**Background**

Youths want a bicycle that looks and sits like a chopper motorcycle: high handlebars, a long padded seat with a tall backrest, and an upright rider. It is a high-riser bicycle on 20-inch wheels, for streets and parks. It will be ridden daily, often left out in the rain, and repaired with parts from any cycle shop. We plan to build 20,000 a year.

**Goals**

- Carry a rider of up to 80 kg, who grows while owning it. At its lowest setting the seat is no more than 900 mm above the ground where the rider sits, and it can be raised by at least 40 mm.
- Have at least three speeds, selected by hand with no more than 40 N. In the middle one, 60 crank turns a minute give 11 to 15 km/h.
- Have two independent brakes that work in the wet. One must still work if the chain comes off.
- Steer at least 60 degrees to each side.
- Stand by itself when parked.

**Constraints**

- Loads that nothing may yield under: 800 N down anywhere along the seat; 800 N on one pedal; 250 N pulled back on each grip; 200 N pulled back at the top of the backrest.
- Size, upright with the front wheel straight: at most 1,800 mm long, 750 mm wide and 1,350 mm high, to pass a garden gate and fit a shed.
- Mass: at most 21 kg.
- Tyres on the ISO 5775 bead seat of 406 mm, front and rear, and a 1/2 x 1/8 inch chain to ISO 9633, so that spares are easy to find.
- Rain must not collect in the frame, and exposed screws must not stain the bright parts.

Processes and suppliers are open.

## Design

**What the rider does to the bicycle**

Three load cases set the sizes.

- Both grips are pulled back with 250 N each, about 1,120 mm above the ground. This bends the bars and the front of the frame.
- 800 N on the seat's nose puts more than 800 N on the post and lifts the tail. With the pan's nose 81 mm ahead of the seat bolt, and the rear fixing 267 mm behind it, the tail pulls up with 800 x 81 / 267 = 243 N. The backrest must therefore be held down as well as supported.
- 800 N on a 152 mm crank gives 122 N m. On a chainring of 81 mm radius, that is a chain pull of 1.5 kN.

**Decisions**

1. **Two bar halves in a double-crown fork.** The usual layout is one stem in the steerer. A 22.2 x 2 mm stem would take both pulls, about 194 N m. Its section modulus is 589 mm³, so it would reach 330 MPa against the 355 MPa of S355, with little left for a jolt. I push a separate half into the top of each fork leg instead. Each sees about 99 N m, or 168 MPa in bending. The halves reach 89 mm into the legs, past the upper crown, so the slit leg tops don't carry the bending alone.

2. **Clamps that pull, not bend.** A pull at the grip also twists its half with 250 N x 0.95 x 0.222 m = 53 N m. Each clamp has two M6 screws close to the leg, and a third ties it to the upper crown. Plated 8.8 screws would hold about 110 N m, but would stain the polished clamps in time. These are A2-70 stainless, which yields at 450 MPa and not at 640, so I estimate that a clamp slips at about 110 x 450 / 640 = 77 N m, which is still to be tested.

3. **A rigid fork.** The bright springs between the crowns are trim, squeezed so that they don't rattle. Tyres and seat foam give the comfort.

4. **Twin top tubes that run on to the backrest.** A single top tube would stop at the seat tube, and the backrest would need its own support. The common answer is to run its legs down to the rear axle, but then it must be undone whenever the rear wheel comes out. Two 14 x 1.2 mm tubes pass the seat tube on both sides and end at a 34 mm cross tube over the wheel. Two struts carry the load from there to the stays. The hoop stands on two spigots, and an M5 screw in each foot holds it down.

5. **A flat-oval down tube, 40 x 28 x 1.5 mm.** If it alone carried the pull at the grips, its lower end would see 500 N x 0.782 m = 391 N m. Its section modulus is about 1,430 mm³, so that is 274 MPa. A round 28 x 1.5 mm tube would reach about 500 MPa. At 28 mm wide, it is narrower than the seat tube and head tube, so its mitres close.

6. **A hoop of 16 x 2 mm tube.** The seat brackets hold its legs, and with the seat at its lowest the top is 442 mm above the upper screws. 200 N x 442 mm over two legs is 44 N m each, or about 165 MPa at the holes.

7. **Seat height in steps.** Five holes in each leg, 20 mm apart, give the two-screw brackets four positions. The post slides in a slit sleeve and is pinched there. With the load on the nose it takes 1,043 N, at the highest setting 58 mm behind the sleeve's mouth: 60 N m, or about 75 MPa in a 25.4 x 2 mm tube.

8. **A three-speed hub with a back-pedal brake.** A derailleur needs a sprung chain tensioner, and back-pedalling can't pull through that, so it would need a separate rear brake. The hub keeps gears and brake out of the rain. With 40 and 18 teeth, direct drive gives 2.22 wheel turns per crank turn.

9. **A drum brake in front.** It works without the chain, and its shoes stay drier than blocks on a wet rim. Its reaction arm is bolted to a lug on the right leg.

10. **A thumb shifter beside the left grip.** A stick on the frame would suit the look best. But a hand would have to leave the bars to shift, and in a crash the rider could slide onto the stick. A twist grip would do the job; a short lever with a knob keeps something of the stick. It swings 60 degrees between two stops, and a sprung ball finds three holes. Its casing crosses the steering axis above the headset on its way to the frame, so that turning the bars hardly pulls at it.

**Who makes what, at 20,000 a year**

- Frame and fork: S355 tube, sawn, notched and arc-welded in jigs, with blanked plates. Bearing seats are reamed after welding, because welding distorts them. Powder coat follows, with seats and threads masked.
- Bars, hoop and post: S355 tube, chromed. Bars and hoop are bent on a mandrel, and the bars keep one radius at all their corners.
- Spigots, post head and seat bushes: cold-headed C10C, without undercuts.
- Seat: a pressed pan of 1.5 mm S355MC with a spot-welded lug, under integral-skin foam. The lug is 52 mm long, to leave room for two welds.
- Clamps: sawn from extruded 6061-T6, one section each.
- Shifter case, grip collars and caps: die-cast zinc, with draft.
- Mudguards and chain guard: injection-moulded polypropylene, 2.5 mm thick.
- Rims: extruded 6063-T6, rolled, butt-welded and drilled for 36 spokes.

**Bought**

Hubs, tyres, chain, one-piece crank with its bearings, headset, pedals, brake lever, stand, end plugs, cables and fasteners. The screws on the hoop and the shifter's cover, in the seat's bushes and in the clamps are stainless.

**Putting it together**

1. Weld, ream and paint frame and fork; bolt on the stand and plug the cross tube.
2. Press in the headset cups, push the fork through, then add adjusting race, springs, upper crown and locknut.
3. Press in the crank cups. Feed the crank through from the right with chainring and fixed cone on it, then set the play from the left.
4. Lace the wheels and fit the tyres. Fit mudguards, wheels, chain, brake arms, chain guard and pedals.
5. Fit bars: pinch the clamps first, then screw them to the crown. Add brake lever, shifter and grips.
6. Fit cables.
7. Fit post, hoop, brackets and seat.

**Check against the brief**

- Seat height: met. About 780 mm at the lowest setting (limit 900), with at least 54 mm of adjustment (40 asked).
- Speeds: met. One crank turn covers 3.6 m, so 60 a minute give 13 km/h in the middle gear, within 11 to 15.
- Shifting force: to be tested. A stick with its knob 83 mm from the pivot would need an estimated 10 to 15 N. The thumb lever's knob is 47 mm from it, so I estimate 18 to 27 N there. The reach is to be tested too: at one end of its swing the knob stands 34 + 47 x sin 40° = 64 mm inboard of the grip. That may be too far for a small thumb, and the hand would then still have to leave the grip. If so, the case must be turned on its clamp, to swing the lever nearer. Two ribs under the case fix its angle there, so they must be moved in the casting die.
- Brakes: two independent ones, one free of the chain: met. Wet stopping is to be tested.
- Steering: met, 92 degrees each way (60 asked), where the trim springs meet the top tubes.
- Parking: to be tested. I estimate that the centre of mass lies about 45 mm inside the three points of support at the worst steering angle.
- 800 N on the seat: to be tested. Post and hoop have margin. I estimate about 240 MPa in the pan with all the load on its nose. A jolt could bring it close to the limit, so first samples need a proof load.
- 800 N on a pedal: to be tested on the bought crank.
- Grips and backrest: bars and hoop pass, at 185 MPa with the bars' twist added and 165 MPa, against 355; the welded joints and clamps are to be tested.
- Daily riding: not shown. The sums above are for single loads; frame, fork and bars need a fatigue test before release.
- Size: met, about 1,620 x 680 x 1,220 mm, within 1,800 x 750 x 1,350.
- Mass: not sure yet. It is about 19 kg against 21, with estimated masses for bought units, which must be weighed.
- Tyres and chain: met, 406 mm and 1/2 x 1/8 inch.
- Rain: met. The shell drains the seat tube, and with it the rain that enters at the seat sleeve. The fork legs' feet are open, to drain. The cross tube lies level and would hold rain, so plugs close its ends. Zinc-plated screws would stain the seat's chromed bushes and the polished clamps in time, so the screws there are A2-70 stainless, like those on the hoop and the shifter's cover. Two weak spots lie outside the frame. The shifter's case has a closed floor, and rain that enters beside the lever can stand about 6 mm deep in it and rust the ball. The floor needs a drain hole before release; the model doesn't have it yet. Rain also enters the hoop by its unused holes, and the spigots all but close its feet. Each leg needs a drain just above its spigot, also still to be drawn.

One more trade-off: a shift lever let go between two holes doesn't stay there; the hub's spring pulls it on into a gear.

design.py (build123d, millimetres) builds the pieces and their assembly, and ends with product, the parts list, where each made piece names the folder of its shop programs. Its other words: bodies: what moves as one, the first standing still; joins: how the copies of a body hold; joints: a tree, each at 0 in the pose drawn; flexible: thin and springy; stops: copies that meet at the end of a range; couples: gears, screws, belts and cables; followers: pushed along until they touch; rolls: how it runs on the floor; springs: their two ends; cables: drawn only; order: each copy with the way it comes from, and how far; show: about six seconds of the product at work; along: threaded on before the wire is fixed; seat: steadied by a rider; in_place: wound, tied or threaded where it sits; carries: the load of its use; yearly: how many are made in a year; spec: the ratings, loads, sizes and flows of such a product. Part 1 of 3:

FILE: design.py
"""High-riser bicycle. On the bicycle, x runs to the rear from the crank axle, y to its right and z up from the tyres' tread."""
from collections import namedtuple
from math import asin, atan2, cos, degrees, pi, radians, sin, sqrt

from build123d import *


LEAN, STEER, CRANK_ANGLE, PEDAL_ANGLES, LIFT = 8, 8, 18, (72, 135), 0.25
LEFT, RIGHT = -1, 1
SIDES = (LEFT, RIGHT)
BASE = (Align.CENTER, Align.CENTER, Align.MIN)
Tube = namedtuple("Tube", "start end d wall")


def slant(angle):
    """A direction in the side view: 0 is to the rear, 90 up."""
    return Vector(cos(radians(angle)), 0, sin(radians(angle)))


def polar(radius, angle):
    return Vector(radius, 0).rotate(Axis.Z, angle)


def aside(y):
    return Vector(0, y, 0)


# Drive: bicycle chain 1/2 x 1/8 inch, ISO 9633
PITCH, LINKS, ROLLER_D, CHAIN_PIN, CHAIN_LINE = 12.7, 92, 7.75, (3.6, 10.2), 43.5
RING_TEETH, SPROCKET_TEETH, RING_T = 40, 18, 3
RING_R, SPROCKET_R = (PITCH / 2 / sin(pi / teeth) for teeth in (RING_TEETH, SPROCKET_TEETH))
RING_HUB, RING_BAND, RING_ARM = 28, 66, 26  # three windows lie between these radii, and between arms of this width
CHAIN_SPAN = 400
for _ in range(4):  # the axle distance at which the chain is taut
    CHAIN_TAPER = asin((RING_R - SPROCKET_R) / CHAIN_SPAN)
    RING_WRAP, SPROCKET_WRAP = RING_TEETH * (0.5 + CHAIN_TAPER / pi), SPROCKET_TEETH * (0.5 - CHAIN_TAPER / pi)
    CHAIN_RUN = (LINKS - RING_WRAP - SPROCKET_WRAP) / 2
    CHAIN_SPAN = CHAIN_RUN * PITCH / cos(CHAIN_TAPER)
CRANK_L, CRANK_Y, CRANK_D, CRANK_BEND, CRANK_EYE, DRIVE_R, DRIVE_PIN = 152, 72, 17.5, 30, (20.5, 13), 42, 9.5  # American one-piece crank; its wide bend passes through the cups
DRIVE_BOSS = 15  # the drive pin stands on a forged boss, which ends just short of the chainring
CONE_THREADS, CONE_PITCH = {LEFT: 22.2, RIGHT: 23.8}, 25.4 / 24  # 7/8 inch x 24, left-handed, and 15/16 inch x 24
THREAD_FROM, THREAD_TO, CONE_FACE, KEY_WASHER_T, KEYWAY, RING_SEAT = 22, 47.5, 39, 2, (3.2, 1.8), CHAIN_LINE - RING_T / 2
PEDAL_THREAD = (12.7, 1.27)  # 1/2 inch x 20, left-handed on the left
CHAIN_GUARD_R, CHAIN_GUARD_Y, CHAIN_GUARD_ARC, CHAIN_GUARD_TAIL, GUARD_WALL, POST_R = 103, (38, 55), (80, 178), 175, 2.5, 93
CHAIN_GUARD_SECTION = [(CHAIN_GUARD_R - r, z - CHAIN_GUARD_Y[k]) for r, k, z in (
    (33, 1, 0), (3, 1, 0), (0.5, 1, 2.5), (0, 0, 0), (GUARD_WALL, 0, 0), (GUARD_WALL + 0.5, 1, GUARD_WALL + 1), (GUARD_WALL + 1.5, 1, GUARD_WALL), (33, 1, GUARD_WALL))]

# Wheels: ISO 5775 hooked rims, 406 x 25C, butt-welded opposite the valve and dressed flush
FRONT_R, REAR_R, FRONT_TYRE_W, REAR_TYRE_W = 250, 258, 47, 52
RIM_R, BEAD_R, RIM_BED, RIM_INNER, RIM_W = 209, 203, 194.5, 192, 30
RIM_HALF = [(RIM_INNER, 6.5), (200.5, 11.7), (201.3, RIM_W / 2), (RIM_R, RIM_W / 2), (RIM_R, 12.9), (208.2, 12.2), (207.2, 12.5), (206.7, 13.5),
            (BEAD_R, 13.5), (BEAD_R, 10), (RIM_BED, 5)]  # wall, hook, bead seat and the ramp into the well
RIM_SECTION = RIM_HALF + [(r, -z) for r, z in reversed(RIM_HALF)]
SPOKES, CROSSINGS, SPOKE_D, SPOKE_NECK, SPOKE_ELBOW, SPOKE_HEAD, SPOKE_THREAD = 36, 3, 2, 1.65, 2.4, (4, 1.4), 10
FRONT_HOLES_R, REAR_HOLES_R, FLANGE_Y, NIPPLE_HOLE, NIPPLE_SEAT, VALVE_HOLE = 45, 32, 28, 4.5, 3.22, 8.5
VALVE_ANGLE = 1.5 * 360 / SPOKES  # between two spokes that run apart, which leaves room for a pump's head
AXLE_D, AXLE_FLATS, FRONT_HUB_W, REAR_HUB_W, REAR_AXLE_END = 10, 8.2, 100, 115, 78
HOOK_AT, HOOK_HOLE, SAFETY_T, NON_TURN_T, GUIDE_NUT_L = 14, 5, 1.5, 3, 24.5
MUDGUARD_W, MUDGUARD_H, MUDGUARD_FLICK = 60, 19, (70, 38)
FRONT_GUARD_ARC, REAR_GUARD_ARC = (30.5, 91), (52, 184)  # tail and nose, in the side view

# Steering, along the steering axis from the front axle: 1-inch threaded headset, ISO sizes
HEAD_ANGLE, RAKE, FRONT_AXLE = 71, 40, Vector(-560, 0, FRONT_R)
STEER_ORIGIN = FRONT_AXLE + slant(HEAD_ANGLE - 90) * RAKE
CROWN_T, CROWN_R, CROWN_BORE, UPPER_BORE, LOWER_CROWN, UPPER_CROWN = 8, 24, 26.7, 25.8, 272, 474
HEAD_FOOT, HEAD_TOP, HEAD_BORE, CUP_FIT, CUP_DEPTH = 296, 464, 30.1, 0.1, 10
STEERER_D, STEERER_BORE, STEERER_TOP, STEERER_THREAD, RACE_SEAT, RACE_H = 25.4, 21, 492, (30, 25.4 / 24), 26.48, 7
LEG_Y, LEG_D, LEG_WALL, LEG_FOOT, LEG_TOP, LEG_SLIT = 58, 25.4, 1.5, 26, 509, (2, 44)
FORK_END_T, FORK_END_LAP = 4, 20
FORK_END_OFFSET = LEG_Y - (FRONT_HUB_W + FORK_END_T) / 2
FORK_SPRING_D, FORK_SPRING_WIRE, FORK_SPRING_L = 38, 3, UPPER_CROWN - LOWER_CROWN - CROWN_T
BAR_D, BAR_WALL, BAR_R, BAR_FOOT = 22.2, 2, 50, 420
BAR_PATH = [(0, 0, 0), (0, 0, 175), (-76, 92, 455), (115, 264, 546)]  # the right half, from its foot
GRIP_D, GRIP_BORE, GRIP_L, GRIP_FLUTES, FERRULE_D, FERRULE_WALL, GRIP_COLLAR_L, GRIP_CAP_L = 33, 21.4, 132, 16, 41, 2.5, 13, 19
CLAMP_WALL, CLAMP_EAR, CLAMP_SLIT, CLAMP_SCREW, CLAMP_PLAY = 5, 8, 2.5, 9, 0.2
BAR_CLAMP_H, BAR_CLAMP_SCREWS, BAR_CLAMP_SCREW, BAR_CLAMP_END, BAR_CLAMP_EAR = 26, (7, 19), 17.5, 25, LEG_D / 2 + CLAMP_WALL
HOLD_DOWN, HOLD_DOWN_BOSS = polar(26, 120), 14  # a screw ties each bar clamp, and so the leg in it, to the upper crown
HOLD_DOWNS = [(HOLD_DOWN.X - RAKE, s * (LEG_Y - HOLD_DOWN.Y)) for s in SIDES]

# Frame, of precision drawn tube to EN 10305
BB = Vector(0, 0, 289)
REAR_AXLE = Vector(sqrt(CHAIN_SPAN**2 - (BB.Z - REAR_R) ** 2), 0, REAR_R)
CROSS = Vector(386, 0, 554)
SEAT_ANGLE, SHELL_BORE, SHELL_DRAIN = 73, 51.3, 5  # American bottom bracket, 68 wide
SEAT_WAY, HEAD_WAY = slant(SEAT_ANGLE), slant(HEAD_ANGLE)
SHELL = Tube(BB - aside(34), BB + aside(34), 56, 2.6)
HEAD_TUBE = Tube(STEER_ORIGIN + HEAD_WAY * HEAD_FOOT, STEER_ORIGIN + HEAD_WAY * HEAD_TOP, 35, 2.7)
SEAT_TUBE = Tube(BB, BB + SEAT_WAY * 352, 34, 2.5)
SEAT_SLEEVE, SLEEVE_BORE, SLEEVE_SLIT = Tube(BB + SEAT_WAY * 305, BB + SEAT_WAY * 398, 28.6, 1.6), 25.6, (3, 34)
DOWN_TUBE, DOWN_TUBE_H = Tube(BB + SEAT_WAY * 51, STEER_ORIGIN + HEAD_WAY * 350, 28, 1.5), 40  # flat oval, narrower than both its mates
CROSS_TUBE = Tube(CROSS - aside(62), CROSS + aside(62), 34, 2)
TOP_FRONT, TOP_FRONT_Y, TOP_D = STEER_ORIGIN + HEAD_WAY * 447, 9.5, 14
TOP_WAY = (CROSS - TOP_FRONT).normalized()
TOP_REACH = (BB - TOP_FRONT).dot(slant(SEAT_ANGLE - 90)) / TOP_WAY.dot(slant(SEAT_ANGLE - 90))  # to where the top tubes touch the seat tube
TOP_REAR_Y = TOP_FRONT_Y + ((SEAT_TUBE.d + TOP_D) / 2 - TOP_FRONT_Y) * (CROSS - TOP_FRONT).length / TOP_REACH
TOP_TUBES = {s: Tube(TOP_FRONT + aside(s * TOP_FRONT_Y), CROSS + aside(s * TOP_REAR_Y), TOP_D, 1.2) for s in SIDES}
LOOP, LOOP_R, LOOP_Y, STAY_D, STAY_WALL, UPPER_SLOPE, LOWER_SLOPE = Vector(330, 0, 309), 42, 60, 16, 1.4, -20.5, -3
LOOP_TOP, LOOP_FOOT = LOOP + slant(UPPER_SLOPE + 90) * LOOP_R, LOOP + slant(LOWER_SLOPE - 90) * LOOP_R
LOOP_CORNER = LOOP + slant((UPPER_SLOPE + LOWER_SLOPE) / 2) * (LOOP_R / sin(radians(LOWER_SLOPE - UPPER_SLOPE) / 2))
UPPER_STAYS = {s: Tube(LOOP_TOP - slant(UPPER_SLOPE) * 314 + aside(s * 10), LOOP_TOP - slant(UPPER_SLOPE) * 85 + aside(s * LOOP_Y), STAY_D, STAY_WALL) for s in SIDES}
LOWER_STAYS = {s: Tube(LOOP_FOOT - slant(LOWER_SLOPE) * 312 + aside(s * 20), LOOP_FOOT - slant(LOWER_SLOPE) * 55 + aside(s * LOOP_Y), STAY_D, STAY_WALL) for s in SIDES}
STRUT_SEAT, STRUT_FLAT = LOOP_TOP + slant(UPPER_SLOPE) * (CROSS - LOOP_TOP).dot(slant(UPPER_SLOPE)), 8
STRUT_TOPS = {s: CROSS + aside(s * 48) for s in SIDES}
STRUTS = {s: Tube((p := STRUT_SEAT + aside(s * LOOP_Y)) + (STRUT_TOPS[s] - p).normalized() * STAY_D / 2, STRUT_TOPS[s], 20, 1.2) for s in SIDES}
BINDER, BINDER_Y = BB + SEAT_WAY * 387 + slant(SEAT_ANGLE - 90) * 18, 13
BINDER_EARS = {s: Tube(BINDER + aside(s * 2), BINDER + aside(s * BINDER_Y), 15, 4.3) for s in SIDES}
DROPOUT_T, DROPOUT_SLOT, DROPOUT_SLIDE = 5, 10.4, (-9, -9)
DROPOUT = [(-42, 44), (8, 37), (32, 45), (31, 12), (15, -16), (-45, -3)]  # corners, from the axle
TOP_BRIDGE, STAND_PLATE, STAND_BACK, TAPPING_D, TAPPING_HOLE = (32, 54, 3), (40, 72, 5), 256, 4.8, 3.8
REAR_GUARD_R = (CROSS - REAR_AXLE).length - CROSS_TUBE.d / 2
BRIDGE_D = 14


def bridge(stays):
    """The tube between two stays, where it touches the rear mudguard."""
    start, run = stays[RIGHT].start, stays[RIGHT].end - stays[RIGHT].start
    flat, off = Vector(run.X, 0, run.Z), Vector(start.X, 0, start.Z) - REAR_AXLE
    mid = -off.dot(flat) / flat.dot(flat)
    end = start + run * (mid - sqrt(mid**2 - (off.dot(off) - (REAR_GUARD_R + BRIDGE_D / 2) ** 2) / flat.dot(flat)))
    return Tube(end - aside(2 * end.Y), end, BRIDGE_D, 2)


UPPER_BRIDGE, LOWER_BRIDGE = bridge(UPPER_STAYS), bridge(LOWER_STAYS)
FRONT_GUARD_HOLES = [(HEAD_ANGLE, 6.5)]
REAR_GUARD_HOLES = [(degrees(atan2(t.end.Z - REAR_AXLE.Z, t.end.X - REAR_AXLE.X)), 5.2) for t in (CROSS_TUBE, LOWER_BRIDGE)]
POST_SPOTS = [BB + SEAT_WAY * POST_R, DOWN_TUBE.start + (DOWN_TUBE.end - DOWN_TUBE.start).normalized() * 68]
GUARD_POSTS = [Tube(p + aside(on.d / 2), p + aside(CHAIN_GUARD_Y[1] - GUARD_WALL), 10, 0) for p, on in zip(POST_SPOTS, (SEAT_TUBE, DOWN_TUBE))]
GUARD_POST_TAP = 13

# Seat and sissy bar
SEAT_POST = Tube(BB + SEAT_WAY * 290, BB + SEAT_WAY * 482, 25.4, 2)
POST_PIN_D, POST_CONE, POST_PIN, POST_PLUG, SEAT_CLAMP_AT, SEAT_CLAMP_H = 16, 18, 45, (21.3, 8), 21, 20
POST_HEAD = [(0, -POST_PLUG[1]), (POST_PLUG[0] / 2, -POST_PLUG[1]), (POST_PLUG[0] / 2, 0), (SEAT_POST.d / 2, 0), (SEAT_POST.d / 2, 3),
             (POST_PIN_D / 2, POST_CONE), (POST_PIN_D / 2, POST_PIN - 1), (POST_PIN_D / 2 - 1, POST_PIN), (0, POST_PIN)]
SEAT_BOLT = SEAT_POST.end + SEAT_WAY * (SEAT_CLAMP_AT + SEAT_CLAMP_H / 2) + slant(SEAT_ANGLE - 90) * (POST_PIN_D / 2 + CLAMP_SCREW)
SISSY_ANGLE, SISSY_TIP_ANGLE, SISSY_Y, SISSY_D, SISSY_WALL, SISSY_KNEE_R = 64.5, 31, 48, 16, 2, 150
SISSY_FOOT, SISSY_KNEE, SISSY_TIP, SISSY_PIN = 21, 628, 172, 34  # along the legs, from the cross tube; the tip from the knee
SISSY_HOLES, SISSY_HOLE = [216 + 20 * k for k in range(5)], 5.3  # for M5, ISO 273 fine
SISSY_BOLTS = [CROSS + slant(SISSY_ANGLE) * s for s in SISSY_HOLES[2:4]]
SPIGOTS = {s: Tube(CROSS + aside(s * SISSY_Y), CROSS + aside(s * SISSY_Y) + slant(SISSY_ANGLE) * 60, 11.8, 0) for s in SIDES}
SPIGOT = [(0, 14), (SISSY_D / 2, 14), (SISSY_D / 2, SISSY_FOOT), (SPIGOTS[RIGHT].d / 2, SISSY_FOOT), (SPIGOTS[RIGHT].d / 2, 58), (5, 60), (0, 60)]  # the bar stands on its collar
SISSY_WASHER = (10, 5.3, 0.6)  # outside, bore and thickness of the lock washer under the screw in each foot
SEAT = Vector(315, 0, 806)  # the top of the pan, where its tail starts to rise
BRACKET_T, PAN_T, PAN_CORNER, PAN_NOSE, PAN_DEPTH, PAN_R, PAN_ARC = 3, 1.5, 5, (-230, 24, 9), 34, 230, 41
PAN_HALF, PAN_TRIM = SISSY_Y - SISSY_D / 2 + PAN_T, (150, 14, 66)  # a point of the cut across its tail, and that cut's slope
SIDE_BOLT, SIDE_HOLE, PAD_HOLE, BUSH_D, BUSH_L, BUSH_FLANGE = Vector(433, 0, 812), 6.6, 11.6, 12, 20, (20, 2.5)
LUG_T, LUG_R, LUG_W, LUG_L, LUG_Y = 2, 3, 22, 52, POST_PIN_D / 2 + CLAMP_WALL
LUG_DROP = SEAT.Z - PAN_T - SEAT_BOLT.Z
SEAT_ROWS = [(-255, 12, 16), (-249, 21, 21), (-238, 27, 23), (-222, 31, 24), (-192, 34, 25), (-160, 37, 24), (-128, 40, 22.5), (-96, 44, 20), (-64, 48, 18),
             (-32, 52, 17), (0, 56, 17), (32, 59, 20), (64, 61, 29), (96, 62, 42), (124, 62, 57), (146, 61, 69), (162, 58, 74), (172, 52, 72), (177, 43, 64)]  # x, half width, top
SEAT_EDGE = [(-270, -4), (-160, -20), (-64, -32), (20, -41), (90, -28), (133, -6), (162, 24), (184, 66)]  # lower edge, in the side view
SEAMS = SEAT_ROWS[4:14]

# Shifter
SHIFT_AT, SHIFT_ROLL = 34, -52  # the pivot's distance from the left grip, and the clamp's turn on the bar, which sets the pivot upright
SHIFT_ANGLE, SHIFT_STEP, SHIFT_CLAMP_H, (SHIFT_PAD_W, SHIFT_PAD) = 140, 30, 23, (16, 22)
CASE_D, CASE_H, CASE_WALL, PIVOT_D, COVER_T = 54, 17, 2, 10, 1.5
CASE_RIB, CASE_RIB_PITCH = (3, SHIFT_PAD_W, 2.5), SHIFT_CLAMP_H + 3.6
LEVER_T, LEVER_W, LEVER_L, LEVER_DISC, KNOB_AT, KNOB_L = 3, 9, 56, 47, 32, 30
WAVE_D, WAVE_BORE, WAVE_T, WAVE_H = 16, 10.2, 0.2, 0.8  # the wave washer gives 30 N at this height
THRUST = CASE_H - WAVE_H - LEVER_T
DETENT_R, DETENT_HOLE, BALL_D, DETENT_SPRING_D, DETENT_WIRE, CABLE_EYE = 17.5, 5.2, 6, 5.8, 0.8, polar(13, 120)
CASING_D, WIRE_D, CASING_SEAT, CABLE_NOTCH, CABLE_Z, SHIFT_PULL, SHIFT_ROD_D, SHIFT_ROD_L = 4, 1.2, 23, 40, THRUST - 3.5, 13, 4.4, 25
STOP_D, ADJUSTER_THREAD, ADJUSTER_SEAT = 12, (-12, 10), 13  # an M6 adjuster holds each casing's end, and goes 7 in or out
STOP_SPOT = LOOP_FOOT - slant(LOWER_SLOPE) * 45 + aside(LOOP_Y + (STAY_D + STOP_D) / 2)
CABLE_STOP = Tube(STOP_SPOT, STOP_SPOT + slant(LOWER_SLOPE) * 10, STOP_D, 0)  # on the right stay
DETENT_SPOTS = [polar(DETENT_R, 180 + gear * SHIFT_STEP) for gear in range(3)]
BALL_Z = THRUST - sqrt(BALL_D**2 - DETENT_HOLE**2) / 2
DETENT_SPRING_L = BALL_Z - sqrt(BALL_D**2 - (DETENT_SPRING_D - 2 * DETENT_WIRE) ** 2) / 2 - 1

# Stand and brakes
STAND_PIVOT, STAND_FOOT, STAND_UP, STAND_D = Vector(72, -38, 246), Vector(48, -160, 26.8), Vector(1, -0.05, -0.12), 9
STAND_WASHER = (21, 10.7, 2.5)  # outside, bore and thickness of the lock washer under its bolt
STAND_SWING = (STAND_FOOT - STAND_PIVOT).get_angle(STAND_UP)
CLIP_T, CLIP_BOLT, COASTER_CLIP, ARM_T = 0.7, 10, 36, 3
DRUM_BOLT, DRUM_LUG = Vector(LEG_D / 2 + CLIP_BOLT, 110), (42, 24, 4)  # from the front axle
BRAKE_PIVOT, BRAKE_CABLE_Y, PERCH_NOSE = (2, 25), 49, -18
BRAKE_CASING_D, BRAKE_WIRE_D = 5, 1.6  # standard brake cable: a 1 x 19 wire in a coiled casing
BRAKE_CAM, BRAKE_CAM_L, CAM_Z, DRUM_STOP_Y, DRUM_WIRE_Z = (27, -8), 40, -40.1, 66, -44


def seat_of(tube):
    """Where a tube lies: z along it, x outward, or to the rear if it lies across the bicycle."""
    way = (tube.end - tube.start).normalized()
    out = aside(LEFT if tube.end.Y < 0 else RIGHT) if abs(way.Y) < 0.9 else slant(SEAT_ANGLE - 90)
    return Plane(tube.start, out - way * out.dot(way), way)


def length_of(tube):
    return (tube.end - tube.start).length


def seen_from(tube, mate):
    """The axis of a mating tube, in the tube's own coordinates."""
    start, end = (seat_of(tube).to_local_coords(p) for p in mate[:2])
    return Axis(start, end - start)


def ring(d, wall):
    """The section of a tube; of a rod if it has no wall."""
    with BuildSketch() as section:
        Circle(d / 2)
        if wall:
            Circle(d / 2 - wall, mode=Mode.SUBTRACT)
    return section.sketch


def straight(d, wall, length):
    with BuildPart() as part:
        extrude(ring(d, wall), length)
    return part.part


def centre_line(corners, radius):
    with BuildLine() as line:
        FilletPolyline(*corners, radius=radius)
    return line.wire()


def bent(path, d, wall):
    with BuildPart() as part:
        sweep(Plane(path @ 0, z_dir=path % 0) * ring(d, wall), path)
    return part.part


def turned(*profile):
    """A round piece from its half section, as (radius, z)."""
    with BuildPart() as part:
        with BuildSketch(Plane.XZ):
            with BuildLine():
                Polyline(*profile, close=True)
            make_face()
        revolve(axis=Axis.Z)
    return part.part


def mitred(tube, *mates, blank=None):
    """A frame tube, notched to sit on its mates."""
    with BuildPart() as part:
        add(blank or straight(tube.d, tube.wall, length_of(tube)))
        for mate in mates:
            with Locations(seen_from(tube, mate).location):
                Cylinder(mate.d / 2, 3 * length_of(mate), mode=Mode.SUBTRACT)
    return part.part


def drilled(blank, *holes):
    """The blank with holes, each as (mouth, direction, diameter, depth)."""
    with BuildPart() as part:
        add(blank)
        for mouth, way, d, depth in holes:
            with Locations(Plane(mouth, z_dir=way)):
                Cylinder(d / 2, depth, align=BASE, mode=Mode.SUBTRACT)
    return part.part


# ---- Frame

def shell_drain():
    """Through both walls, in line with the seat tube, which it vents and drains"""
    return (0, SHELL.d / 2, length_of(SHELL) / 2), (0, -1, 0), SHELL_DRAIN, SHELL.d + 2


def cup_seats(tube, bore):
    return [((0, 0, z), (0, 0, way), bore, CUP_DEPTH + 2) for z, way in ((0, 1), (length_of(tube), -1))]


def make_shell():
    return drilled(mitred(SHELL), *cup_seats(SHELL, SHELL_BORE), shell_drain())


def make_head_tube():
    return drilled(mitred(HEAD_TUBE), *cup_seats(HEAD_TUBE, HEAD_BORE))


def make_seat_tube():
    return mitred(SEAT_TUBE, SHELL)


def make_seat_sleeve():
    width, depth = SLEEVE_SLIT
    with BuildPart() as part:
        add(mitred(SEAT_SLEEVE))
        Hole(SLEEVE_BORE / 2)
        with BuildSketch(Plane.XZ), Locations((0, length_of(SEAT_SLEEVE))):
            SlotCenterToCenter(2 * depth, width, rotation=90)
        extrude(amount=SEAT_SLEEVE.d, mode=Mode.SUBTRACT)
    return part.part

def make_binder_ear():
    return mitred(BINDER_EARS[RIGHT], SEAT_SLEEVE)


def make_down_tube():
    with BuildPart() as part:
        with BuildSketch():
            SlotOverall(DOWN_TUBE_H, DOWN_TUBE.d, rotation=90)
            SlotOverall(DOWN_TUBE_H - 2 * DOWN_TUBE.wall, DOWN_TUBE.d - 2 * DOWN_TUBE.wall, rotation=90, mode=Mode.SUBTRACT)
        extrude(amount=length_of(DOWN_TUBE))
    return mitred(DOWN_TUBE, SEAT_TUBE, HEAD_TUBE, blank=part.part)


def make_top_tube(side):
    return mitred(TOP_TUBES[side], HEAD_TUBE, CROSS_TUBE)

def guard_hole(tube):
    """The hole for a mudguard screw, in the wall that faces the wheel."""
    plane, middle = seat_of(tube), (tube.start + tube.end) / 2
    way = (middle - REAR_AXLE).normalized()
    mouth = plane.to_local_coords(middle - way * tube.d / 2)
    return mouth, plane.to_local_coords(middle) - mouth, TAPPING_HOLE, tube.d / 2


def make_cross_tube():
    return drilled(mitred(CROSS_TUBE), guard_hole(CROSS_TUBE))


def stay_path(side):
    upper, lower = UPPER_STAYS[side], LOWER_STAYS[side]
    corners = (upper.start, upper.end, LOOP_CORNER + aside(side * LOOP_Y), lower.end, lower.start)
    return centre_line([seat_of(upper).to_local_coords(p) for p in corners], LOOP_R)


def make_stay(side):
    return mitred(UPPER_STAYS[side], SEAT_TUBE, SHELL, blank=bent(stay_path(side), STAY_D, STAY_WALL))


def make_upper_bridge():
    return mitred(UPPER_BRIDGE, *UPPER_STAYS.values())


def make_lower_bridge():
    return drilled(mitred(LOWER_BRIDGE, *LOWER_STAYS.values()), guard_hole(LOWER_BRIDGE))


def make_strut():
    strut = STRUTS[RIGHT]
    width, round_from = pi * (strut.d - strut.wall) / 2 + strut.wall, STRUT_FLAT + 1.2 * strut.d
    with BuildPart() as part:
        with BuildSketch() as flat:  # its foot is pressed shut
            SlotOverall(width, 2 * strut.wall, rotation=90)
        extrude(amount=STRUT_FLAT)
        with BuildSketch(mode=Mode.PRIVATE) as inside:
            SlotOverall(width - 2 * strut.wall - 1, 1.4, rotation=90)
        loft([Pos(Z=STRUT_FLAT) * flat.sketch, Pos(Z=round_from) * ring(strut.d, 0)])
        loft([Pos(Z=STRUT_FLAT + 2) * inside.sketch, Pos(Z=round_from) * ring(strut.d - 2 * strut.wall, 0)], mode=Mode.SUBTRACT)
        extrude(Pos(Z=round_from) * ring(strut.d, strut.wall), length_of(strut) - round_from)
    return mitred(strut, CROSS_TUBE, blank=part.part)


def make_spigot():
    spigot = SPIGOTS[RIGHT]
    return drilled(mitred(spigot, CROSS_TUBE, blank=turned(*SPIGOT)), ((spigot.d / 2, 0, SISSY_PIN), (-1, 0, 0), 5, spigot.d))


def make_guard_post(k):
    post = GUARD_POSTS[k]
    return drilled(mitred(post), ((0, 0, length_of(post)), (0, 0, -1), 5, GUARD_POST_TAP + 3))


def make_cable_stop():
    return straight(STOP_D, STOP_D / 2 - 3, length_of(CABLE_STOP))


def make_dropout():
    with BuildPart() as part:
        with BuildSketch():
            with BuildLine():
                FilletPolyline(*DROPOUT, radius=9, close=True)
            make_face()
            with Locations((LOOP.X - REAR_AXLE.X, LOOP.Z - REAR_AXLE.Z)):
                Circle(LOOP_R + STAY_D / 2, mode=Mode.SUBTRACT)
            SlotCenterPoint((0, 0), Vector(DROPOUT_SLIDE), DROPOUT_SLOT, mode=Mode.SUBTRACT)  # slanted, to tension the chain
            SlotCenterPoint(Vector(DROPOUT_SLIDE) - Vector(0, 10), DROPOUT_SLIDE, DROPOUT_SLOT, mode=Mode.SUBTRACT)
            with Locations((-5, 23)):
                add(offset(RegularPolygon(4, 3, rotation=-10, mode=Mode.PRIVATE), 2.5, mode=Mode.PRIVATE), mode=Mode.SUBTRACT)
        extrude(amount=DROPOUT_T)
    return part.part


def plate(length, width, thickness, hole=0):
    with BuildPart() as part:
        with BuildSketch():
            RectangleRounded(length, width, 4)
            if hole:
                Circle(hole / 2, mode=Mode.SUBTRACT)
        extrude(amount=thickness)
    return part.part


def make_top_bridge():
    return plate(*TOP_BRIDGE)


def make_stand_plate():
    return plate(*STAND_PLATE, hole=10.5)


# ---- Fork and handlebars

def make_crown(steerer_hole, *screws):
    legs = [(-RAKE, s * LEG_Y) for s in SIDES]
    with BuildPart() as part:
        with BuildSketch():
            Polygon((0, 0), *reversed(legs), align=None)
            offset(amount=CROWN_R)
            Circle(steerer_hole / 2, mode=Mode.SUBTRACT)
            with Locations(*legs):
                Circle(LEG_D / 2 + 0.2, mode=Mode.SUBTRACT)
        extrude(amount=CROWN_T)
    return drilled(part.part, *[((x, y, 0), (0, 0, 1), 6, CROWN_T) for x, y in screws])


def make_lower_crown():
    return make_crown(CROWN_BORE, (-RAKE, 0))


def make_upper_crown():
    return make_crown(UPPER_BORE, *HOLD_DOWNS)


def make_steerer():
    seat, top = CROWN_T + RACE_H + 1, STEERER_TOP - LOWER_CROWN
    return turned((STEERER_BORE / 2, 0), (RACE_SEAT / 2, 0), (RACE_SEAT / 2, seat), (STEERER_D / 2, seat + 2), (STEERER_D / 2, top - 1), (STEERER_D / 2 - 1, top), (STEERER_BORE / 2, top))


def make_fork_leg():
    length = LEG_TOP - LEG_FOOT
    with BuildPart() as part:
        add(straight(LEG_D, LEG_WALL, length))
        with Locations((0, -FORK_END_OFFSET, 0)):
            Box(2 * LEG_D, FORK_END_T, 2 * FORK_END_LAP, mode=Mode.SUBTRACT)
        with Locations((0, 0, length)):
            Box(2 * LEG_D, LEG_SLIT[0], 2 * LEG_SLIT[1], mode=Mode.SUBTRACT)
    return part.part


def make_fork_end():
    top = LEG_FOOT + FORK_END_LAP
    with BuildPart() as part:
        with BuildSketch():
            with BuildLine():
                FilletPolyline((-15, -12), (15, -12), (12, top), (-12, top), radius=4, close=True)
            make_face()
            SlotCenterPoint((0, -10), (0, 0), AXLE_D + 0.4, mode=Mode.SUBTRACT)
            with Locations((0, HOOK_AT)):  # for the hook of the safety washer
                Circle(HOOK_HOLE / 2, mode=Mode.SUBTRACT)
        extrude(amount=FORK_END_T)
    return part.part


def make_drum_lug():
    """Welded along the inside of the right leg, it takes the brake's reaction; its origin is in the bolt hole."""
    length, width, thickness = DRUM_LUG
    with BuildPart() as part:
        with BuildSketch():
            with Locations(((width - length) / 2, 0)):
                RectangleRounded(length, width, 4)
            Circle(3.25, mode=Mode.SUBTRACT)
        extrude(amount=thickness)
    return part.part


def make_fork_spring():
    return straight(FORK_SPRING_D, FORK_SPRING_WIRE, FORK_SPRING_L)


def bar_path(side):
    return centre_line([(x, side * y, z) for x, y, z in BAR_PATH], BAR_R)


def make_handlebar(side):
    return bent(bar_path(side), BAR_D, BAR_WALL)


def clamp_section(bore, ear=CLAMP_EAR, pad=0):
    """A collar, with its ears toward x and a pad toward y."""
    with BuildSketch() as section:
        Circle(bore / 2 + CLAMP_WALL)
        RectangleRounded(bore / 2 + CLAMP_SCREW + 0.75 * ear, 2 * ear, 2, align=(Align.MIN, Align.CENTER))
        if pad:
            RectangleRounded(SHIFT_PAD_W, pad, 1, align=(Align.CENTER, Align.MIN))
        Circle((bore + CLAMP_PLAY) / 2, mode=Mode.SUBTRACT)
    return section.sketch


def bar_clamp_section():
    """Its ears are as wide as the collar and their screws lie close to the leg, so that the band is pulled and not bent."""
    with BuildSketch() as section:
        Circle(BAR_CLAMP_EAR)
        Rectangle(BAR_CLAMP_END, 2 * BAR_CLAMP_EAR, align=(Align.MIN, Align.CENTER))
        fillet(section.vertices().group_by(Axis.X)[-1], 2)
        SlotCenterPoint(HOLD_DOWN / 2, HOLD_DOWN, HOLD_DOWN_BOSS)
        Circle((LEG_D + CLAMP_PLAY) / 2, mode=Mode.SUBTRACT)
        with Locations(HOLD_DOWN):
            Circle(3.3, mode=Mode.SUBTRACT)
    return section.sketch


def clamp(section, bore, height, holes):
    with BuildPart() as part:
        extrude(section, height)
        Box(2 * bore, CLAMP_SLIT, height, align=(Align.MIN, Align.CENTER, Align.MIN), mode=Mode.SUBTRACT)
    return drilled(part.part, *holes)


def pinch_holes(x, ear, *heights):
    """An M6 screw passes through one ear and is tapped into the other."""
    return [((x, -ear, z), (0, 1, 0), d, depth) for z in heights for d, depth in ((6.6, ear), (6, 2 * ear))]


def make_bar_clamp():
    """The left one; the right one is turned over, so that its screws' heads too face outward."""
    return clamp(bar_clamp_section(), LEG_D, BAR_CLAMP_H, pinch_holes(BAR_CLAMP_SCREW, BAR_CLAMP_EAR, *BAR_CLAMP_SCREWS))


def make_grip():
    with BuildPart() as part:
        with BuildSketch():
            add(ring(GRIP_D, (GRIP_D - GRIP_BORE) / 2))
            with PolarLocations(GRIP_D / 2 + 0.5, GRIP_FLUTES):
                Circle(1.5, mode=Mode.SUBTRACT)
        extrude(amount=GRIP_L)
    return part.part


def ferrule(length, hole=0):
    """A bright cup that is pushed over an end of the grip; its floor lies under z = 0."""
    mouth, depth = GRIP_D / 2 - 0.25, length - FERRULE_WALL
    with BuildPart() as part:
        add(turned((hole / 2, 0), (mouth - 0.3, 0), (mouth, depth), (FERRULE_D / 2, depth), (FERRULE_D / 2 - 0.5, -FERRULE_WALL), (hole / 2, -FERRULE_WALL)))
        fillet(part.edges().group_by(Axis.Z)[0].sort_by(SortBy.LENGTH)[-1], 3)
        fillet(part.edges().filter_by_position(Axis.Z, 0, 0).sort_by(SortBy.LENGTH)[-1], 0.4)
    return part.part


def make_grip_collar():
    return ferrule(GRIP_COLLAR_L, BAR_D + 0.6)


def make_grip_cap():
    return ferrule(GRIP_CAP_L)


# ---- Seat

def make_seat_post():
    return mitred(SEAT_POST)


def make_post_head():
    return turned(*POST_HEAD)


def make_seat_clamp():
    bolt = ((POST_PIN_D / 2 + CLAMP_SCREW, -LUG_Y, SEAT_CLAMP_H / 2), (0, 1, 0), 8.5, 2 * LUG_Y)
    return clamp(clamp_section(POST_PIN_D, ear=LUG_Y), POST_PIN_D, SEAT_CLAMP_H, [bolt])


def lug_cheek():
    """From the end of the bend, along y, to the eye for the seat bolt."""
    eye = LUG_DROP - LUG_R - LUG_T
    with BuildSketch() as cheek:
        Polygon((-LUG_L / 2, 0), (LUG_L / 2, 0), (LUG_L / 2, 6), (LUG_W / 2, eye - 4), (LUG_W / 2, eye), (-LUG_W / 2, eye), (-LUG_W / 2, eye - 4), (-LUG_L / 2, 6), align=None)
        with Locations((0, eye)):
            Circle(LUG_W / 2)
            Circle(4.25, mode=Mode.SUBTRACT)
    return cheek.sketch


def make_seat_lug():
    """A U whose web, on z = 0, is spot-welded twice under the pan; the electrode goes in between its cheeks."""
    flat = LUG_Y - LUG_R
    with BuildPart() as part:
        Box(LUG_L, flat, LUG_T, align=(Align.CENTER, Align.MIN, Align.MIN))
        revolve(part.faces().sort_by(Axis.Y)[-1], Axis((0, flat, LUG_R + LUG_T), (1, 0, 0)), 90)
        extrude(Plane((0, LUG_Y + LUG_T, LUG_R + LUG_T), (1, 0, 0), (0, -1, 0)) * lug_cheek(), LUG_T)
        mirror(about=Plane.XZ)
    return part.part


def pan_form(inset, below=0, beyond=0):
    """All that lies under the pan's top face, or under a face inset from it; it may reach below the skirts and beyond the ends."""
    def section(x, half, depth):
        with BuildSketch(Plane.YZ.offset(x)) as face:
            with BuildLine():
                line = FilletPolyline((half - inset, -depth - below), (half - inset, -inset), (inset - half, -inset), (inset - half, -depth - below), radius=PAN_CORNER - inset)
                Line(line @ 1, line @ 0)
            make_face()
        return face.sketch

    rear = (0, PAN_HALF, PAN_DEPTH)
    nose = [a + (a - b) * beyond / -PAN_NOSE[0] for a, b in zip(PAN_NOSE, rear)]
    with BuildPart() as form:
        loft([section(*nose), section(*rear)])
        revolve(section(*rear), Axis((0, 0, PAN_R), (0, -1, 0)), PAN_ARC + degrees(beyond / PAN_R))
    return form.part


def side_hole(d):
    return SIDE_BOLT - SEAT - aside(100), (0, 1, 0), d, 200


def make_seat_pan():
    with BuildPart() as part:
        add(pan_form(0))
        add(pan_form(PAN_T, below=5, beyond=5), mode=Mode.SUBTRACT)
        split(bisect_by=Plane((PAN_TRIM[0], 0, PAN_TRIM[1]), z_dir=slant(PAN_TRIM[2] + 90)))  # the skirts end inside the pad's rising edge
    return drilled(part.part, side_hole(SIDE_HOLE))


def seat_section(x, half, top):
    """Drafted flanks, round shoulders and a low crown; it reaches under the seat's edge."""
    bottom = SEAT_EDGE[3][1] - 8
    with BuildSketch(Plane.YZ.offset(x)) as face:
        with BuildLine():
            for s in SIDES:
                Bezier((s * (half + 2), bottom), (s * half, top - 16), (s * (half - 1), top - 4), (s * 0.9 * half, top), (0, top))
            Line((-half - 2, bottom), (half + 2, bottom))
        make_face()
    return face.sketch


def seat_body():
    with BuildPart() as body:
        loft([seat_section(*row) for row in SEAT_ROWS])
        for x, half, top in SEAMS:
            extrude(seat_section(x, half + 3, top + 3) - seat_section(x, half - 1.4, top - 2), 1.1, both=True, mode=Mode.SUBTRACT)
    return body.part


def seat_underside():
    """All that lies under the seat's lower edge."""
    with BuildPart() as below:
        with BuildSketch(Plane.XZ):
            with BuildLine():
                edge = Spline(*SEAT_EDGE)
                Polyline(edge @ 1, (230, SEAT_EDGE[-1][1]), (230, -120), (-310, -120), (-310, SEAT_EDGE[0][1]), edge @ 0)
            make_face()
        extrude(amount=120, both=True)
    return below.part


def make_seat_pad():
    with BuildPart() as part:
        add(seat_body())
        add(seat_underside(), mode=Mode.SUBTRACT)
        add(pan_form(0, below=30), mode=Mode.SUBTRACT)
    return drilled(part.part, side_hole(PAD_HOLE))


def make_seat_bush():
    flange, rim = BUSH_FLANGE
    return turned((SIDE_HOLE / 2, 0), (BUSH_D / 2, 0), (BUSH_D / 2, BUSH_L), (flange / 2, BUSH_L), (flange / 2, BUSH_L + rim), (SIDE_HOLE / 2, BUSH_L + rim))


def make_seat_bracket():
    """Its origin is in the hole for the seat's side bolt."""
    lower, upper = [Vector(p.X - SIDE_BOLT.X, p.Z - SIDE_BOLT.Z) for p in SISSY_BOLTS]
    with BuildPart() as part:
        with BuildSketch():
            Polygon((0, 0), lower, upper, align=None)
            offset(amount=9)
            Circle(SIDE_HOLE / 2, mode=Mode.SUBTRACT)
            with Locations(lower, upper):
                Circle(SISSY_HOLE / 2, mode=Mode.SUBTRACT)
        extrude(amount=BRACKET_T)
    return part.part


def sissy_path():
    """From the left foot to the right one; z runs up the legs from the cross tube."""
    knee, way = Vector(0, 0, SISSY_KNEE), slant(90 + SISSY_TIP_ANGLE - SISSY_ANGLE)
    with BuildLine() as path:
        legs = [FilletPolyline(*[p + aside(s * SISSY_Y) for p in (Vector(0, 0, SISSY_FOOT), knee, knee + way * (SISSY_TIP - SISSY_Y))], radius=SISSY_KNEE_R) for s in SIDES]
        ThreePointArc(legs[0] @ 1, knee + way * SISSY_TIP, legs[1] @ 1)
    return path.wire()


def sissy_holes():
    through = [((0, s * (SISSY_Y + SISSY_D / 2), z), (0, -s, 0), SISSY_HOLE, SISSY_D + 1) for s in SIDES for z in SISSY_HOLES]
    return through + [((0, s * (SISSY_Y + SISSY_D / 2), SISSY_PIN), (0, -s, 0), 5.5, SISSY_D / 2) for s in SIDES]


def make_sissy_bar():
    return drilled(bent(sissy_path(), SISSY_D, SISSY_WALL), *sissy_holes())


# ---- Shifter

def make_shifter_clamp():
    pivot = ((0, SHIFT_PAD, SHIFT_CLAMP_H / 2), (0, -1, 0), 6, SHIFT_PAD)
    return clamp(clamp_section(BAR_D, pad=SHIFT_PAD), BAR_D, SHIFT_CLAMP_H, [*pinch_holes(BAR_D / 2 + CLAMP_SCREW, CLAMP_EAR, SHIFT_CLAMP_H / 2), pivot])


def window(width, swing, reach):
    """The room that an arm sweeps from x through an angle; its two sides are the arm's stops."""
    with BuildSketch() as room:
        Polygon((0, 0), *[polar(reach, a) for a in sorted((0, swing / 2, swing))], align=None)
        offset(amount=width / 2)
    return room.sketch

def make_shifter_case():
    outer, inner, sill = CASE_D / 2, CASE_D / 2 - CASE_WALL, Plane.XY.offset(THRUST - 0.3)
    with BuildPart() as part:
        add(turned((4, 0), (outer - 0.5, 0), (outer, CASE_H), (inner, CASE_H), (inner - 0.5, CASE_WALL), (4, CASE_WALL)))
        fillet(part.edges().filter_by_position(Axis.Z, CASE_WALL, CASE_WALL).sort_by(SortBy.LENGTH)[-1], 1)
        extrude(sill * window(LEVER_W, -2 * SHIFT_STEP, CASE_D), CASE_H, taper=-1, mode=Mode.SUBTRACT)
        with Locations(polar(CASING_SEAT - 0.5, CABLE_NOTCH) + (0, 0, 1)):  # the casing's stop
            Cone(3.9, 3.6, THRUST - 1.3, align=BASE)
        with BuildSketch(Plane.XY.offset(CABLE_Z - 2.5)), Locations(polar(CASING_SEAT, CABLE_NOTCH)):
            Rectangle(10, CASING_D + 0.4, rotation=CABLE_NOTCH, align=(Align.MIN, Align.CENTER))
        extrude(amount=CASE_H, taper=-1, mode=Mode.SUBTRACT)
        with BuildSketch(Plane.XY.offset(CABLE_Z - 1.5)), Locations(polar(CASING_SEAT, CABLE_NOTCH)):
            Rectangle(10, 2, rotation=CABLE_NOTCH)
        extrude(amount=CASE_H, taper=-1, mode=Mode.SUBTRACT)
        add(turned((3.5, 0), (7.4, 0), (7, THRUST), (PIVOT_D / 2, THRUST), (PIVOT_D / 2 - 0.08, CASE_H), (3.2, CASE_H)))
        with Locations((-DETENT_R, 0, 1)):  # the pocket of ball and spring
            Cone(5.2, 4.8, THRUST - 1.3, align=BASE)
            Cone(BALL_D / 2, BALL_D / 2 + 0.25, THRUST, align=BASE, mode=Mode.SUBTRACT)
        with Locations(Rot(Z=SHIFT_ANGLE - 90)), GridLocations(CASE_RIB_PITCH, 0, 2, 1):  # ribs that straddle the clamp
            Box(*CASE_RIB, align=(Align.CENTER, Align.CENTER, Align.MAX))
    return part.part


def make_shifter_lever(detents=DETENT_SPOTS):
    with BuildPart() as part:
        with BuildSketch() as blank:
            Circle(LEVER_DISC / 2)
            RectangleRounded(LEVER_L, LEVER_W, 2, align=(Align.MIN, Align.CENTER))
            fillet(blank.vertices().filter_by_position(Axis.X, LEVER_DISC / 2 - 1, LEVER_DISC / 2), 1)
            Circle(PIVOT_D / 2 + 0.1, mode=Mode.SUBTRACT)
            with Locations(CABLE_EYE):
                Circle(2, mode=Mode.SUBTRACT)
        extrude(amount=LEVER_T)
    return drilled(part.part, *[(spot, (0, 0, 1), DETENT_HOLE, LEVER_T) for spot in detents])


def make_shifter_cover():
    return straight(CASE_D, CASE_D / 2 - 3.3, COVER_T)


def make_shifter_knob():
    with BuildPart() as part:
        Cone(8, 10.5, KNOB_L, align=BASE)
        fillet(part.edges().sort_by(Axis.Z)[-1], 3)
        with BuildSketch():
            Rectangle(LEVER_W + 0.75, LEVER_T + 0.75)
        extrude(amount=LEVER_L - KNOB_AT, taper=0.6, mode=Mode.SUBTRACT)
    return part.part


def make_detent_spring():
    return straight(DETENT_SPRING_D, DETENT_WIRE, DETENT_SPRING_L)


# ---- Drive

def toothed(radius, teeth):
    """A sprocket's outline, with a roller's seat on x."""
    seat = ROLLER_D / 2 + 0.1
    with BuildSketch() as gap:
        with BuildLine():
            bed = CenterArc((0, 0), seat, 115, 130)
            flanks = [PolarLine(bed @ k, 10, a) for k, a in ((0, 25), (1, -25))]
            Line(flanks[0] @ 1, flanks[1] @ 1)
        make_face()
    with BuildSketch() as outline:
        Circle(radius + 2.5)
        with PolarLocations(radius, teeth):
            add(gap.sketch, mode=Mode.SUBTRACT)
    return outline.sketch


def make_chainring():
    with BuildSketch() as windows:
        add(ring(2 * RING_BAND, RING_BAND - RING_HUB))
        with PolarLocations(RING_BAND, 3):
            Rectangle(2 * RING_BAND, RING_ARM, mode=Mode.SUBTRACT)
        fillet(windows.vertices(), 5)
    with BuildPart() as part:
        with BuildSketch():
            add(toothed(RING_R, RING_TEETH))
            Circle(CONE_THREADS[RIGHT] / 2 + 0.1, mode=Mode.SUBTRACT)
            with Locations((DRIVE_R, 0)):
                Circle(DRIVE_PIN / 2 + 0.1, mode=Mode.SUBTRACT)
            add(windows.sketch, mode=Mode.SUBTRACT)
        extrude(amount=RING_T)
    return part.part


def chain_guard_form(section, past=0):
    """A section, as (radius, z), led round the chainring and along the chain; z runs to the left."""
    start, end = CHAIN_GUARD_ARC
    with BuildPart() as part:
        with BuildSketch(Plane.XZ.rotated((0, 0, start))) as face:
            Polygon(*section, align=None)
        revolve(axis=Axis.Z, revolution_arc=end - start + past)
        extrude(face.sketch, CHAIN_GUARD_TAIL + past, dir=polar(1, start - 90))
    return part.part


def make_chain_guard():
    return drilled(chain_guard_form(CHAIN_GUARD_SECTION), *[((p.X, p.Z - BB.Z, -CHAIN_GUARD_Y[1]), (0, 0, 1), 5.5, GUARD_WALL) for p in POST_SPOTS])


# ---- Wheels and mudguards: z runs along the axle, to the left

def spoke_line(k, holes_r):
    """Spoke k's hole in the hub, and its hole in the rim's bed."""
    angle, lead = 360 * k / SPOKES, (-1 if k % 4 < 2 else 1) * 720 * CROSSINGS / SPOKES
    return polar(holes_r, angle + lead) + Vector(0, 0, FLANGE_Y * (-1) ** k), polar(RIM_BED, angle)


def rim_hole(k):
    """The mouth of a nipple's hole, and its direction toward the hub."""
    hub, rim = spoke_line(k, (FRONT_HOLES_R + REAR_HOLES_R) / 2)
    return rim, (hub - rim).normalized()


def rim_holes():
    nipples = [(mouth - way * 1.5, way, NIPPLE_HOLE, 7) for mouth, way in map(rim_hole, range(SPOKES))]
    return nipples + [(polar(RIM_BED + 1, VALVE_ANGLE), polar(-1, VALVE_ANGLE), VALVE_HOLE, 6)]


def make_rim():
    return drilled(turned(*RIM_SECTION), *rim_holes())


def lacing(k, holes_r):
    """Where spoke k and its nipple lie, and the spoke's length. Heads face in and out by turns."""
    hub, (mouth, way) = spoke_line(k, holes_r)[0], rim_hole(k)
    seat, elbow = mouth - way * NIPPLE_SEAT, Vector(0, 0, 1 if k % 4 in (1, 2) else -1)
    reach = seat - hub
    hinge = Axis((0, 0, 0), elbow.cross(reach))
    along = reach.normalized().rotate(hinge, degrees(asin(SPOKE_ELBOW / reach.length)))
    return Plane(hub, along, along.cross(hinge.direction)).location, Plane(seat, z_dir=along).location, sqrt(reach.length**2 - SPOKE_ELBOW**2)


def spoke_path(holes_r):
    return centre_line([(0, 0, -SPOKE_NECK - SPOKE_HEAD[1]), (0, 0, SPOKE_ELBOW), (round(lacing(0, holes_r)[2]) - 1, 0, SPOKE_ELBOW)], SPOKE_D)


def make_spoke(holes_r):
    with BuildPart() as part:
        add(bent(spoke_path(holes_r), SPOKE_D, 0))
        with Locations((0, 0, -SPOKE_NECK - SPOKE_HEAD[1])):
            Cylinder(SPOKE_HEAD[0] / 2, SPOKE_HEAD[1], align=BASE)
    return part.part


def mudguard_form(radius, arc, inset=0, past=0):
    """All that lies under a mudguard's top, or under a face inset from it, down to its edge; it may run on past the ends."""
    half, top, edge = MUDGUARD_W / 2 - inset, radius - inset, radius - MUDGUARD_H - bool(inset)
    (tail, nose), (flick_r, flick) = arc, MUDGUARD_FLICK
    with BuildPart() as part:
        with BuildSketch(Plane.XZ.rotated((0, 0, tail))) as section:
            with BuildLine():
                Line((top, -9), (top, 9))
                skirts = [TangentArc((top, s * 9), (edge, s * half), tangent=(0, s)) for s in SIDES]
                Line(skirts[0] @ 1, skirts[1] @ 1)
            make_face()
        revolve(axis=Axis.Z, revolution_arc=nose - tail + past)
        revolve(section.sketch, Axis(polar(radius + flick_r, tail), (0, 0, 1)), flick + past)
    return part.part


def mudguard(radius, arc, screws):
    tail, (flick_r, flick) = arc[0], MUDGUARD_FLICK
    with BuildPart() as part:
        add(mudguard_form(radius, arc))
        add(mudguard_form(radius, arc, GUARD_WALL, past=2), mode=Mode.SUBTRACT)
        with Locations(Pos(polar(radius + flick_r, tail)) * Rot(Z=tail + flick) * Pos(-flick_r - GUARD_WALL - 1, 0) * Rot(Z=-52)):  # the skirts sweep up to a round tail
            Box(60, 30, 2 * MUDGUARD_W, align=(Align.MAX, Align.MAX, Align.CENTER), mode=Mode.SUBTRACT)
    return drilled(part.part, *[(polar(radius + 1, angle), polar(-1, angle), d, 5) for angle, d in screws])


def make_front_mudguard(screws=FRONT_GUARD_HOLES):
    with BuildPart() as part:
        add(mudguard(LOWER_CROWN, FRONT_GUARD_ARC, screws))
        foot = polar(LOWER_CROWN, HEAD_ANGLE) + polar(RAKE, HEAD_ANGLE - 90)
        with BuildSketch(Plane(foot, (0, 0, 1), polar(1, sum(FRONT_GUARD_ARC) / 2)).offset(-4.2)):  # a tab in the steerer's bore keeps it from swivelling
            Rectangle(STEERER_BORE - 1, 2)
        extrude(amount=8, taper=1)
    return part.part


def make_rear_mudguard(screws=REAR_GUARD_HOLES):
    return mudguard(REAR_GUARD_R, REAR_GUARD_ARC, screws)


# ---- Bought parts

def make_tyre(radius, width, knobs=0):
    """With its inner tube and valve; wire beads and the air's pressure hold it under the rim's hooks."""
    r, centre = width / 2, radius - width / 2
    with BuildPart() as part:
        with BuildSketch(Plane.XZ):
            with BuildLine():
                crown = CenterArc((centre, 0), r, -125, 250)
                bead = [(RIM_R + 0.7, 12.9), *RIM_HALF[5:9]]
                Polyline(crown @ 1, *bead, *[(x, -z) for x, z in reversed(bead)], crown @ 0)
            make_face()
            with Locations((centre, 0)):
                Circle(r - 5, mode=Mode.SUBTRACT)
                with PolarLocations(r, 4 if knobs else 8, -54 if knobs else -56, 144 if knobs else 128):  # grooves round the tread
                    Rectangle(6 if knobs else 2.4, 3.5 if knobs else 1.4, mode=Mode.SUBTRACT)
        revolve(axis=Axis.Z)
        if knobs:
            with BuildSketch(Plane.XZ, mode=Mode.PRIVATE) as groove, Locations((centre, 0)):
                Circle(r + 1)
                Circle(r - 2.5, mode=Mode.SUBTRACT)
                with Locations((3, 0)):
                    Rectangle(width, 2 * width, align=(Align.MAX, Align.CENTER), mode=Mode.SUBTRACT)
            cutter = extrude(groove.sketch, 5, both=True, mode=Mode.PRIVATE)
            with PolarLocations(0, knobs):
                add(cutter, mode=Mode.SUBTRACT)
        with Locations(Plane(polar(BEAD_R + 1, VALVE_ANGLE), z_dir=polar(-1, VALVE_ANGLE))):
            Cylinder(4, 36, align=BASE)
    return part.part


def make_nipple():
    with BuildPart() as part:
        Sphere(3.5, arc_size2=0, align=None)
        Cylinder(2, 14, align=(Align.CENTER, Align.CENTER, Align.MAX))
        Hole(SPOKE_D / 2, 15)
    return part.part


def hub_shell(holes_r, barrel, left, right):
    """Its flanges are 2.6 thick, and canted toward the rim so that the spokes lie along them; the holes are countersunk."""
    flange = [(r, FLANGE_Y + z) for r, z in ((barrel, -1.3), (holes_r + 2.2, -1.3), (holes_r + 4, -2.2), (holes_r + 4, -0.9), (holes_r - 0.5, 1.3), (barrel, 1.3))]
    with BuildPart() as part:
        add(turned((AXLE_D / 2 + 0.05, right[0][1]), *right, *[(r, -z) for r, z in reversed(flange)], *flange, *left, (AXLE_D / 2 + 0.05, left[-1][1])))
        with Locations(*[spoke_line(k, holes_r)[0] for k in range(SPOKES)]):
            add(turned((0, -1.4), (1.9, -1.4), (1.2, -0.4), (1.2, 0.4), (1.9, 1.4), (0, 1.4)), mode=Mode.SUBTRACT)
    return part.part


def make_front_hub():
    return hub_shell(FRONT_HOLES_R, 38, [(14, 32), (14, 38)], [(38, -35)])


def make_rear_hub():
    return hub_shell(REAR_HOLES_R, 25, [(25, 44)], [(17.5, -49), (17.5, -40), (25, -38)])


def make_sprocket():
    with BuildPart() as part:
        extrude(toothed(SPROCKET_R, SPROCKET_TEETH), RING_T)
        Hole(17.5)
    return part.part


def axle(width, end, left, right, arm, arm_z):
    """A hub's axle with its locknuts, and the brake's reaction arm, which ends in a hole."""
    with BuildPart() as part:
        Cylinder(AXLE_D / 2, 2 * end)
        add(turned((0, left), (11, left), (11, width / 2), (0, width / 2)))
        add(turned((0, -width / 2), (11, -width / 2), (11, right), (0, right)))
        with BuildSketch(Plane.XY.offset(arm_z)):
            Circle(22)
            SlotCenterPoint(arm / 2, arm, 16)
            with Locations(arm):
                Circle(3.25, mode=Mode.SUBTRACT)
        extrude(amount=ARM_T)
    return part.part


COASTER_BAND = LOOP_FOOT - slant(LOWER_SLOPE) * COASTER_CLIP
COASTER_BOLT = COASTER_BAND + slant(LOWER_SLOPE - 90) * (STAY_D / 2 + CLIP_BOLT) - REAR_AXLE
COASTER_ARM_Y, DRUM_ARM_Y = LOOP_Y - STAY_D / 2 - 2 * CLIP_T, LEG_Y - LEG_D / 2 - DRUM_LUG[2]  # their outer faces
DRUM_STOP = Plane((BRAKE_CAM[0] + BRAKE_CAM_L, DRUM_STOP_Y, DRUM_WIRE_Z), (1, 0, 0), (0, 1, 0))
SLOT_ANGLE = degrees(atan2(DROPOUT_SLIDE[1], DROPOUT_SLIDE[0]))


def make_rear_axle():
    """Its ends have flats, by which the non-turn washers hold the sun wheel's torque."""
    with BuildPart() as part:
        add(axle(REAR_HUB_W, REAR_AXLE_END, 44.1, -49.1, Vector(COASTER_BOLT.X, COASTER_BOLT.Z), COASTER_ARM_Y - ARM_T))
        with Locations(Rot(Z=SLOT_ANGLE)), Locations(*[(0, s * (AXLE_FLATS / 2 + 1), t * (REAR_HUB_W + REAR_AXLE_END) / 2) for s in SIDES for t in SIDES]):
            Box(AXLE_D, 2, REAR_AXLE_END, mode=Mode.SUBTRACT)
    return drilled(part.part, ((0, 0, -REAR_AXLE_END), (0, 0, 1), SHIFT_ROD_D + 0.1, SHIFT_ROD_L + SHIFT_PULL + 3))
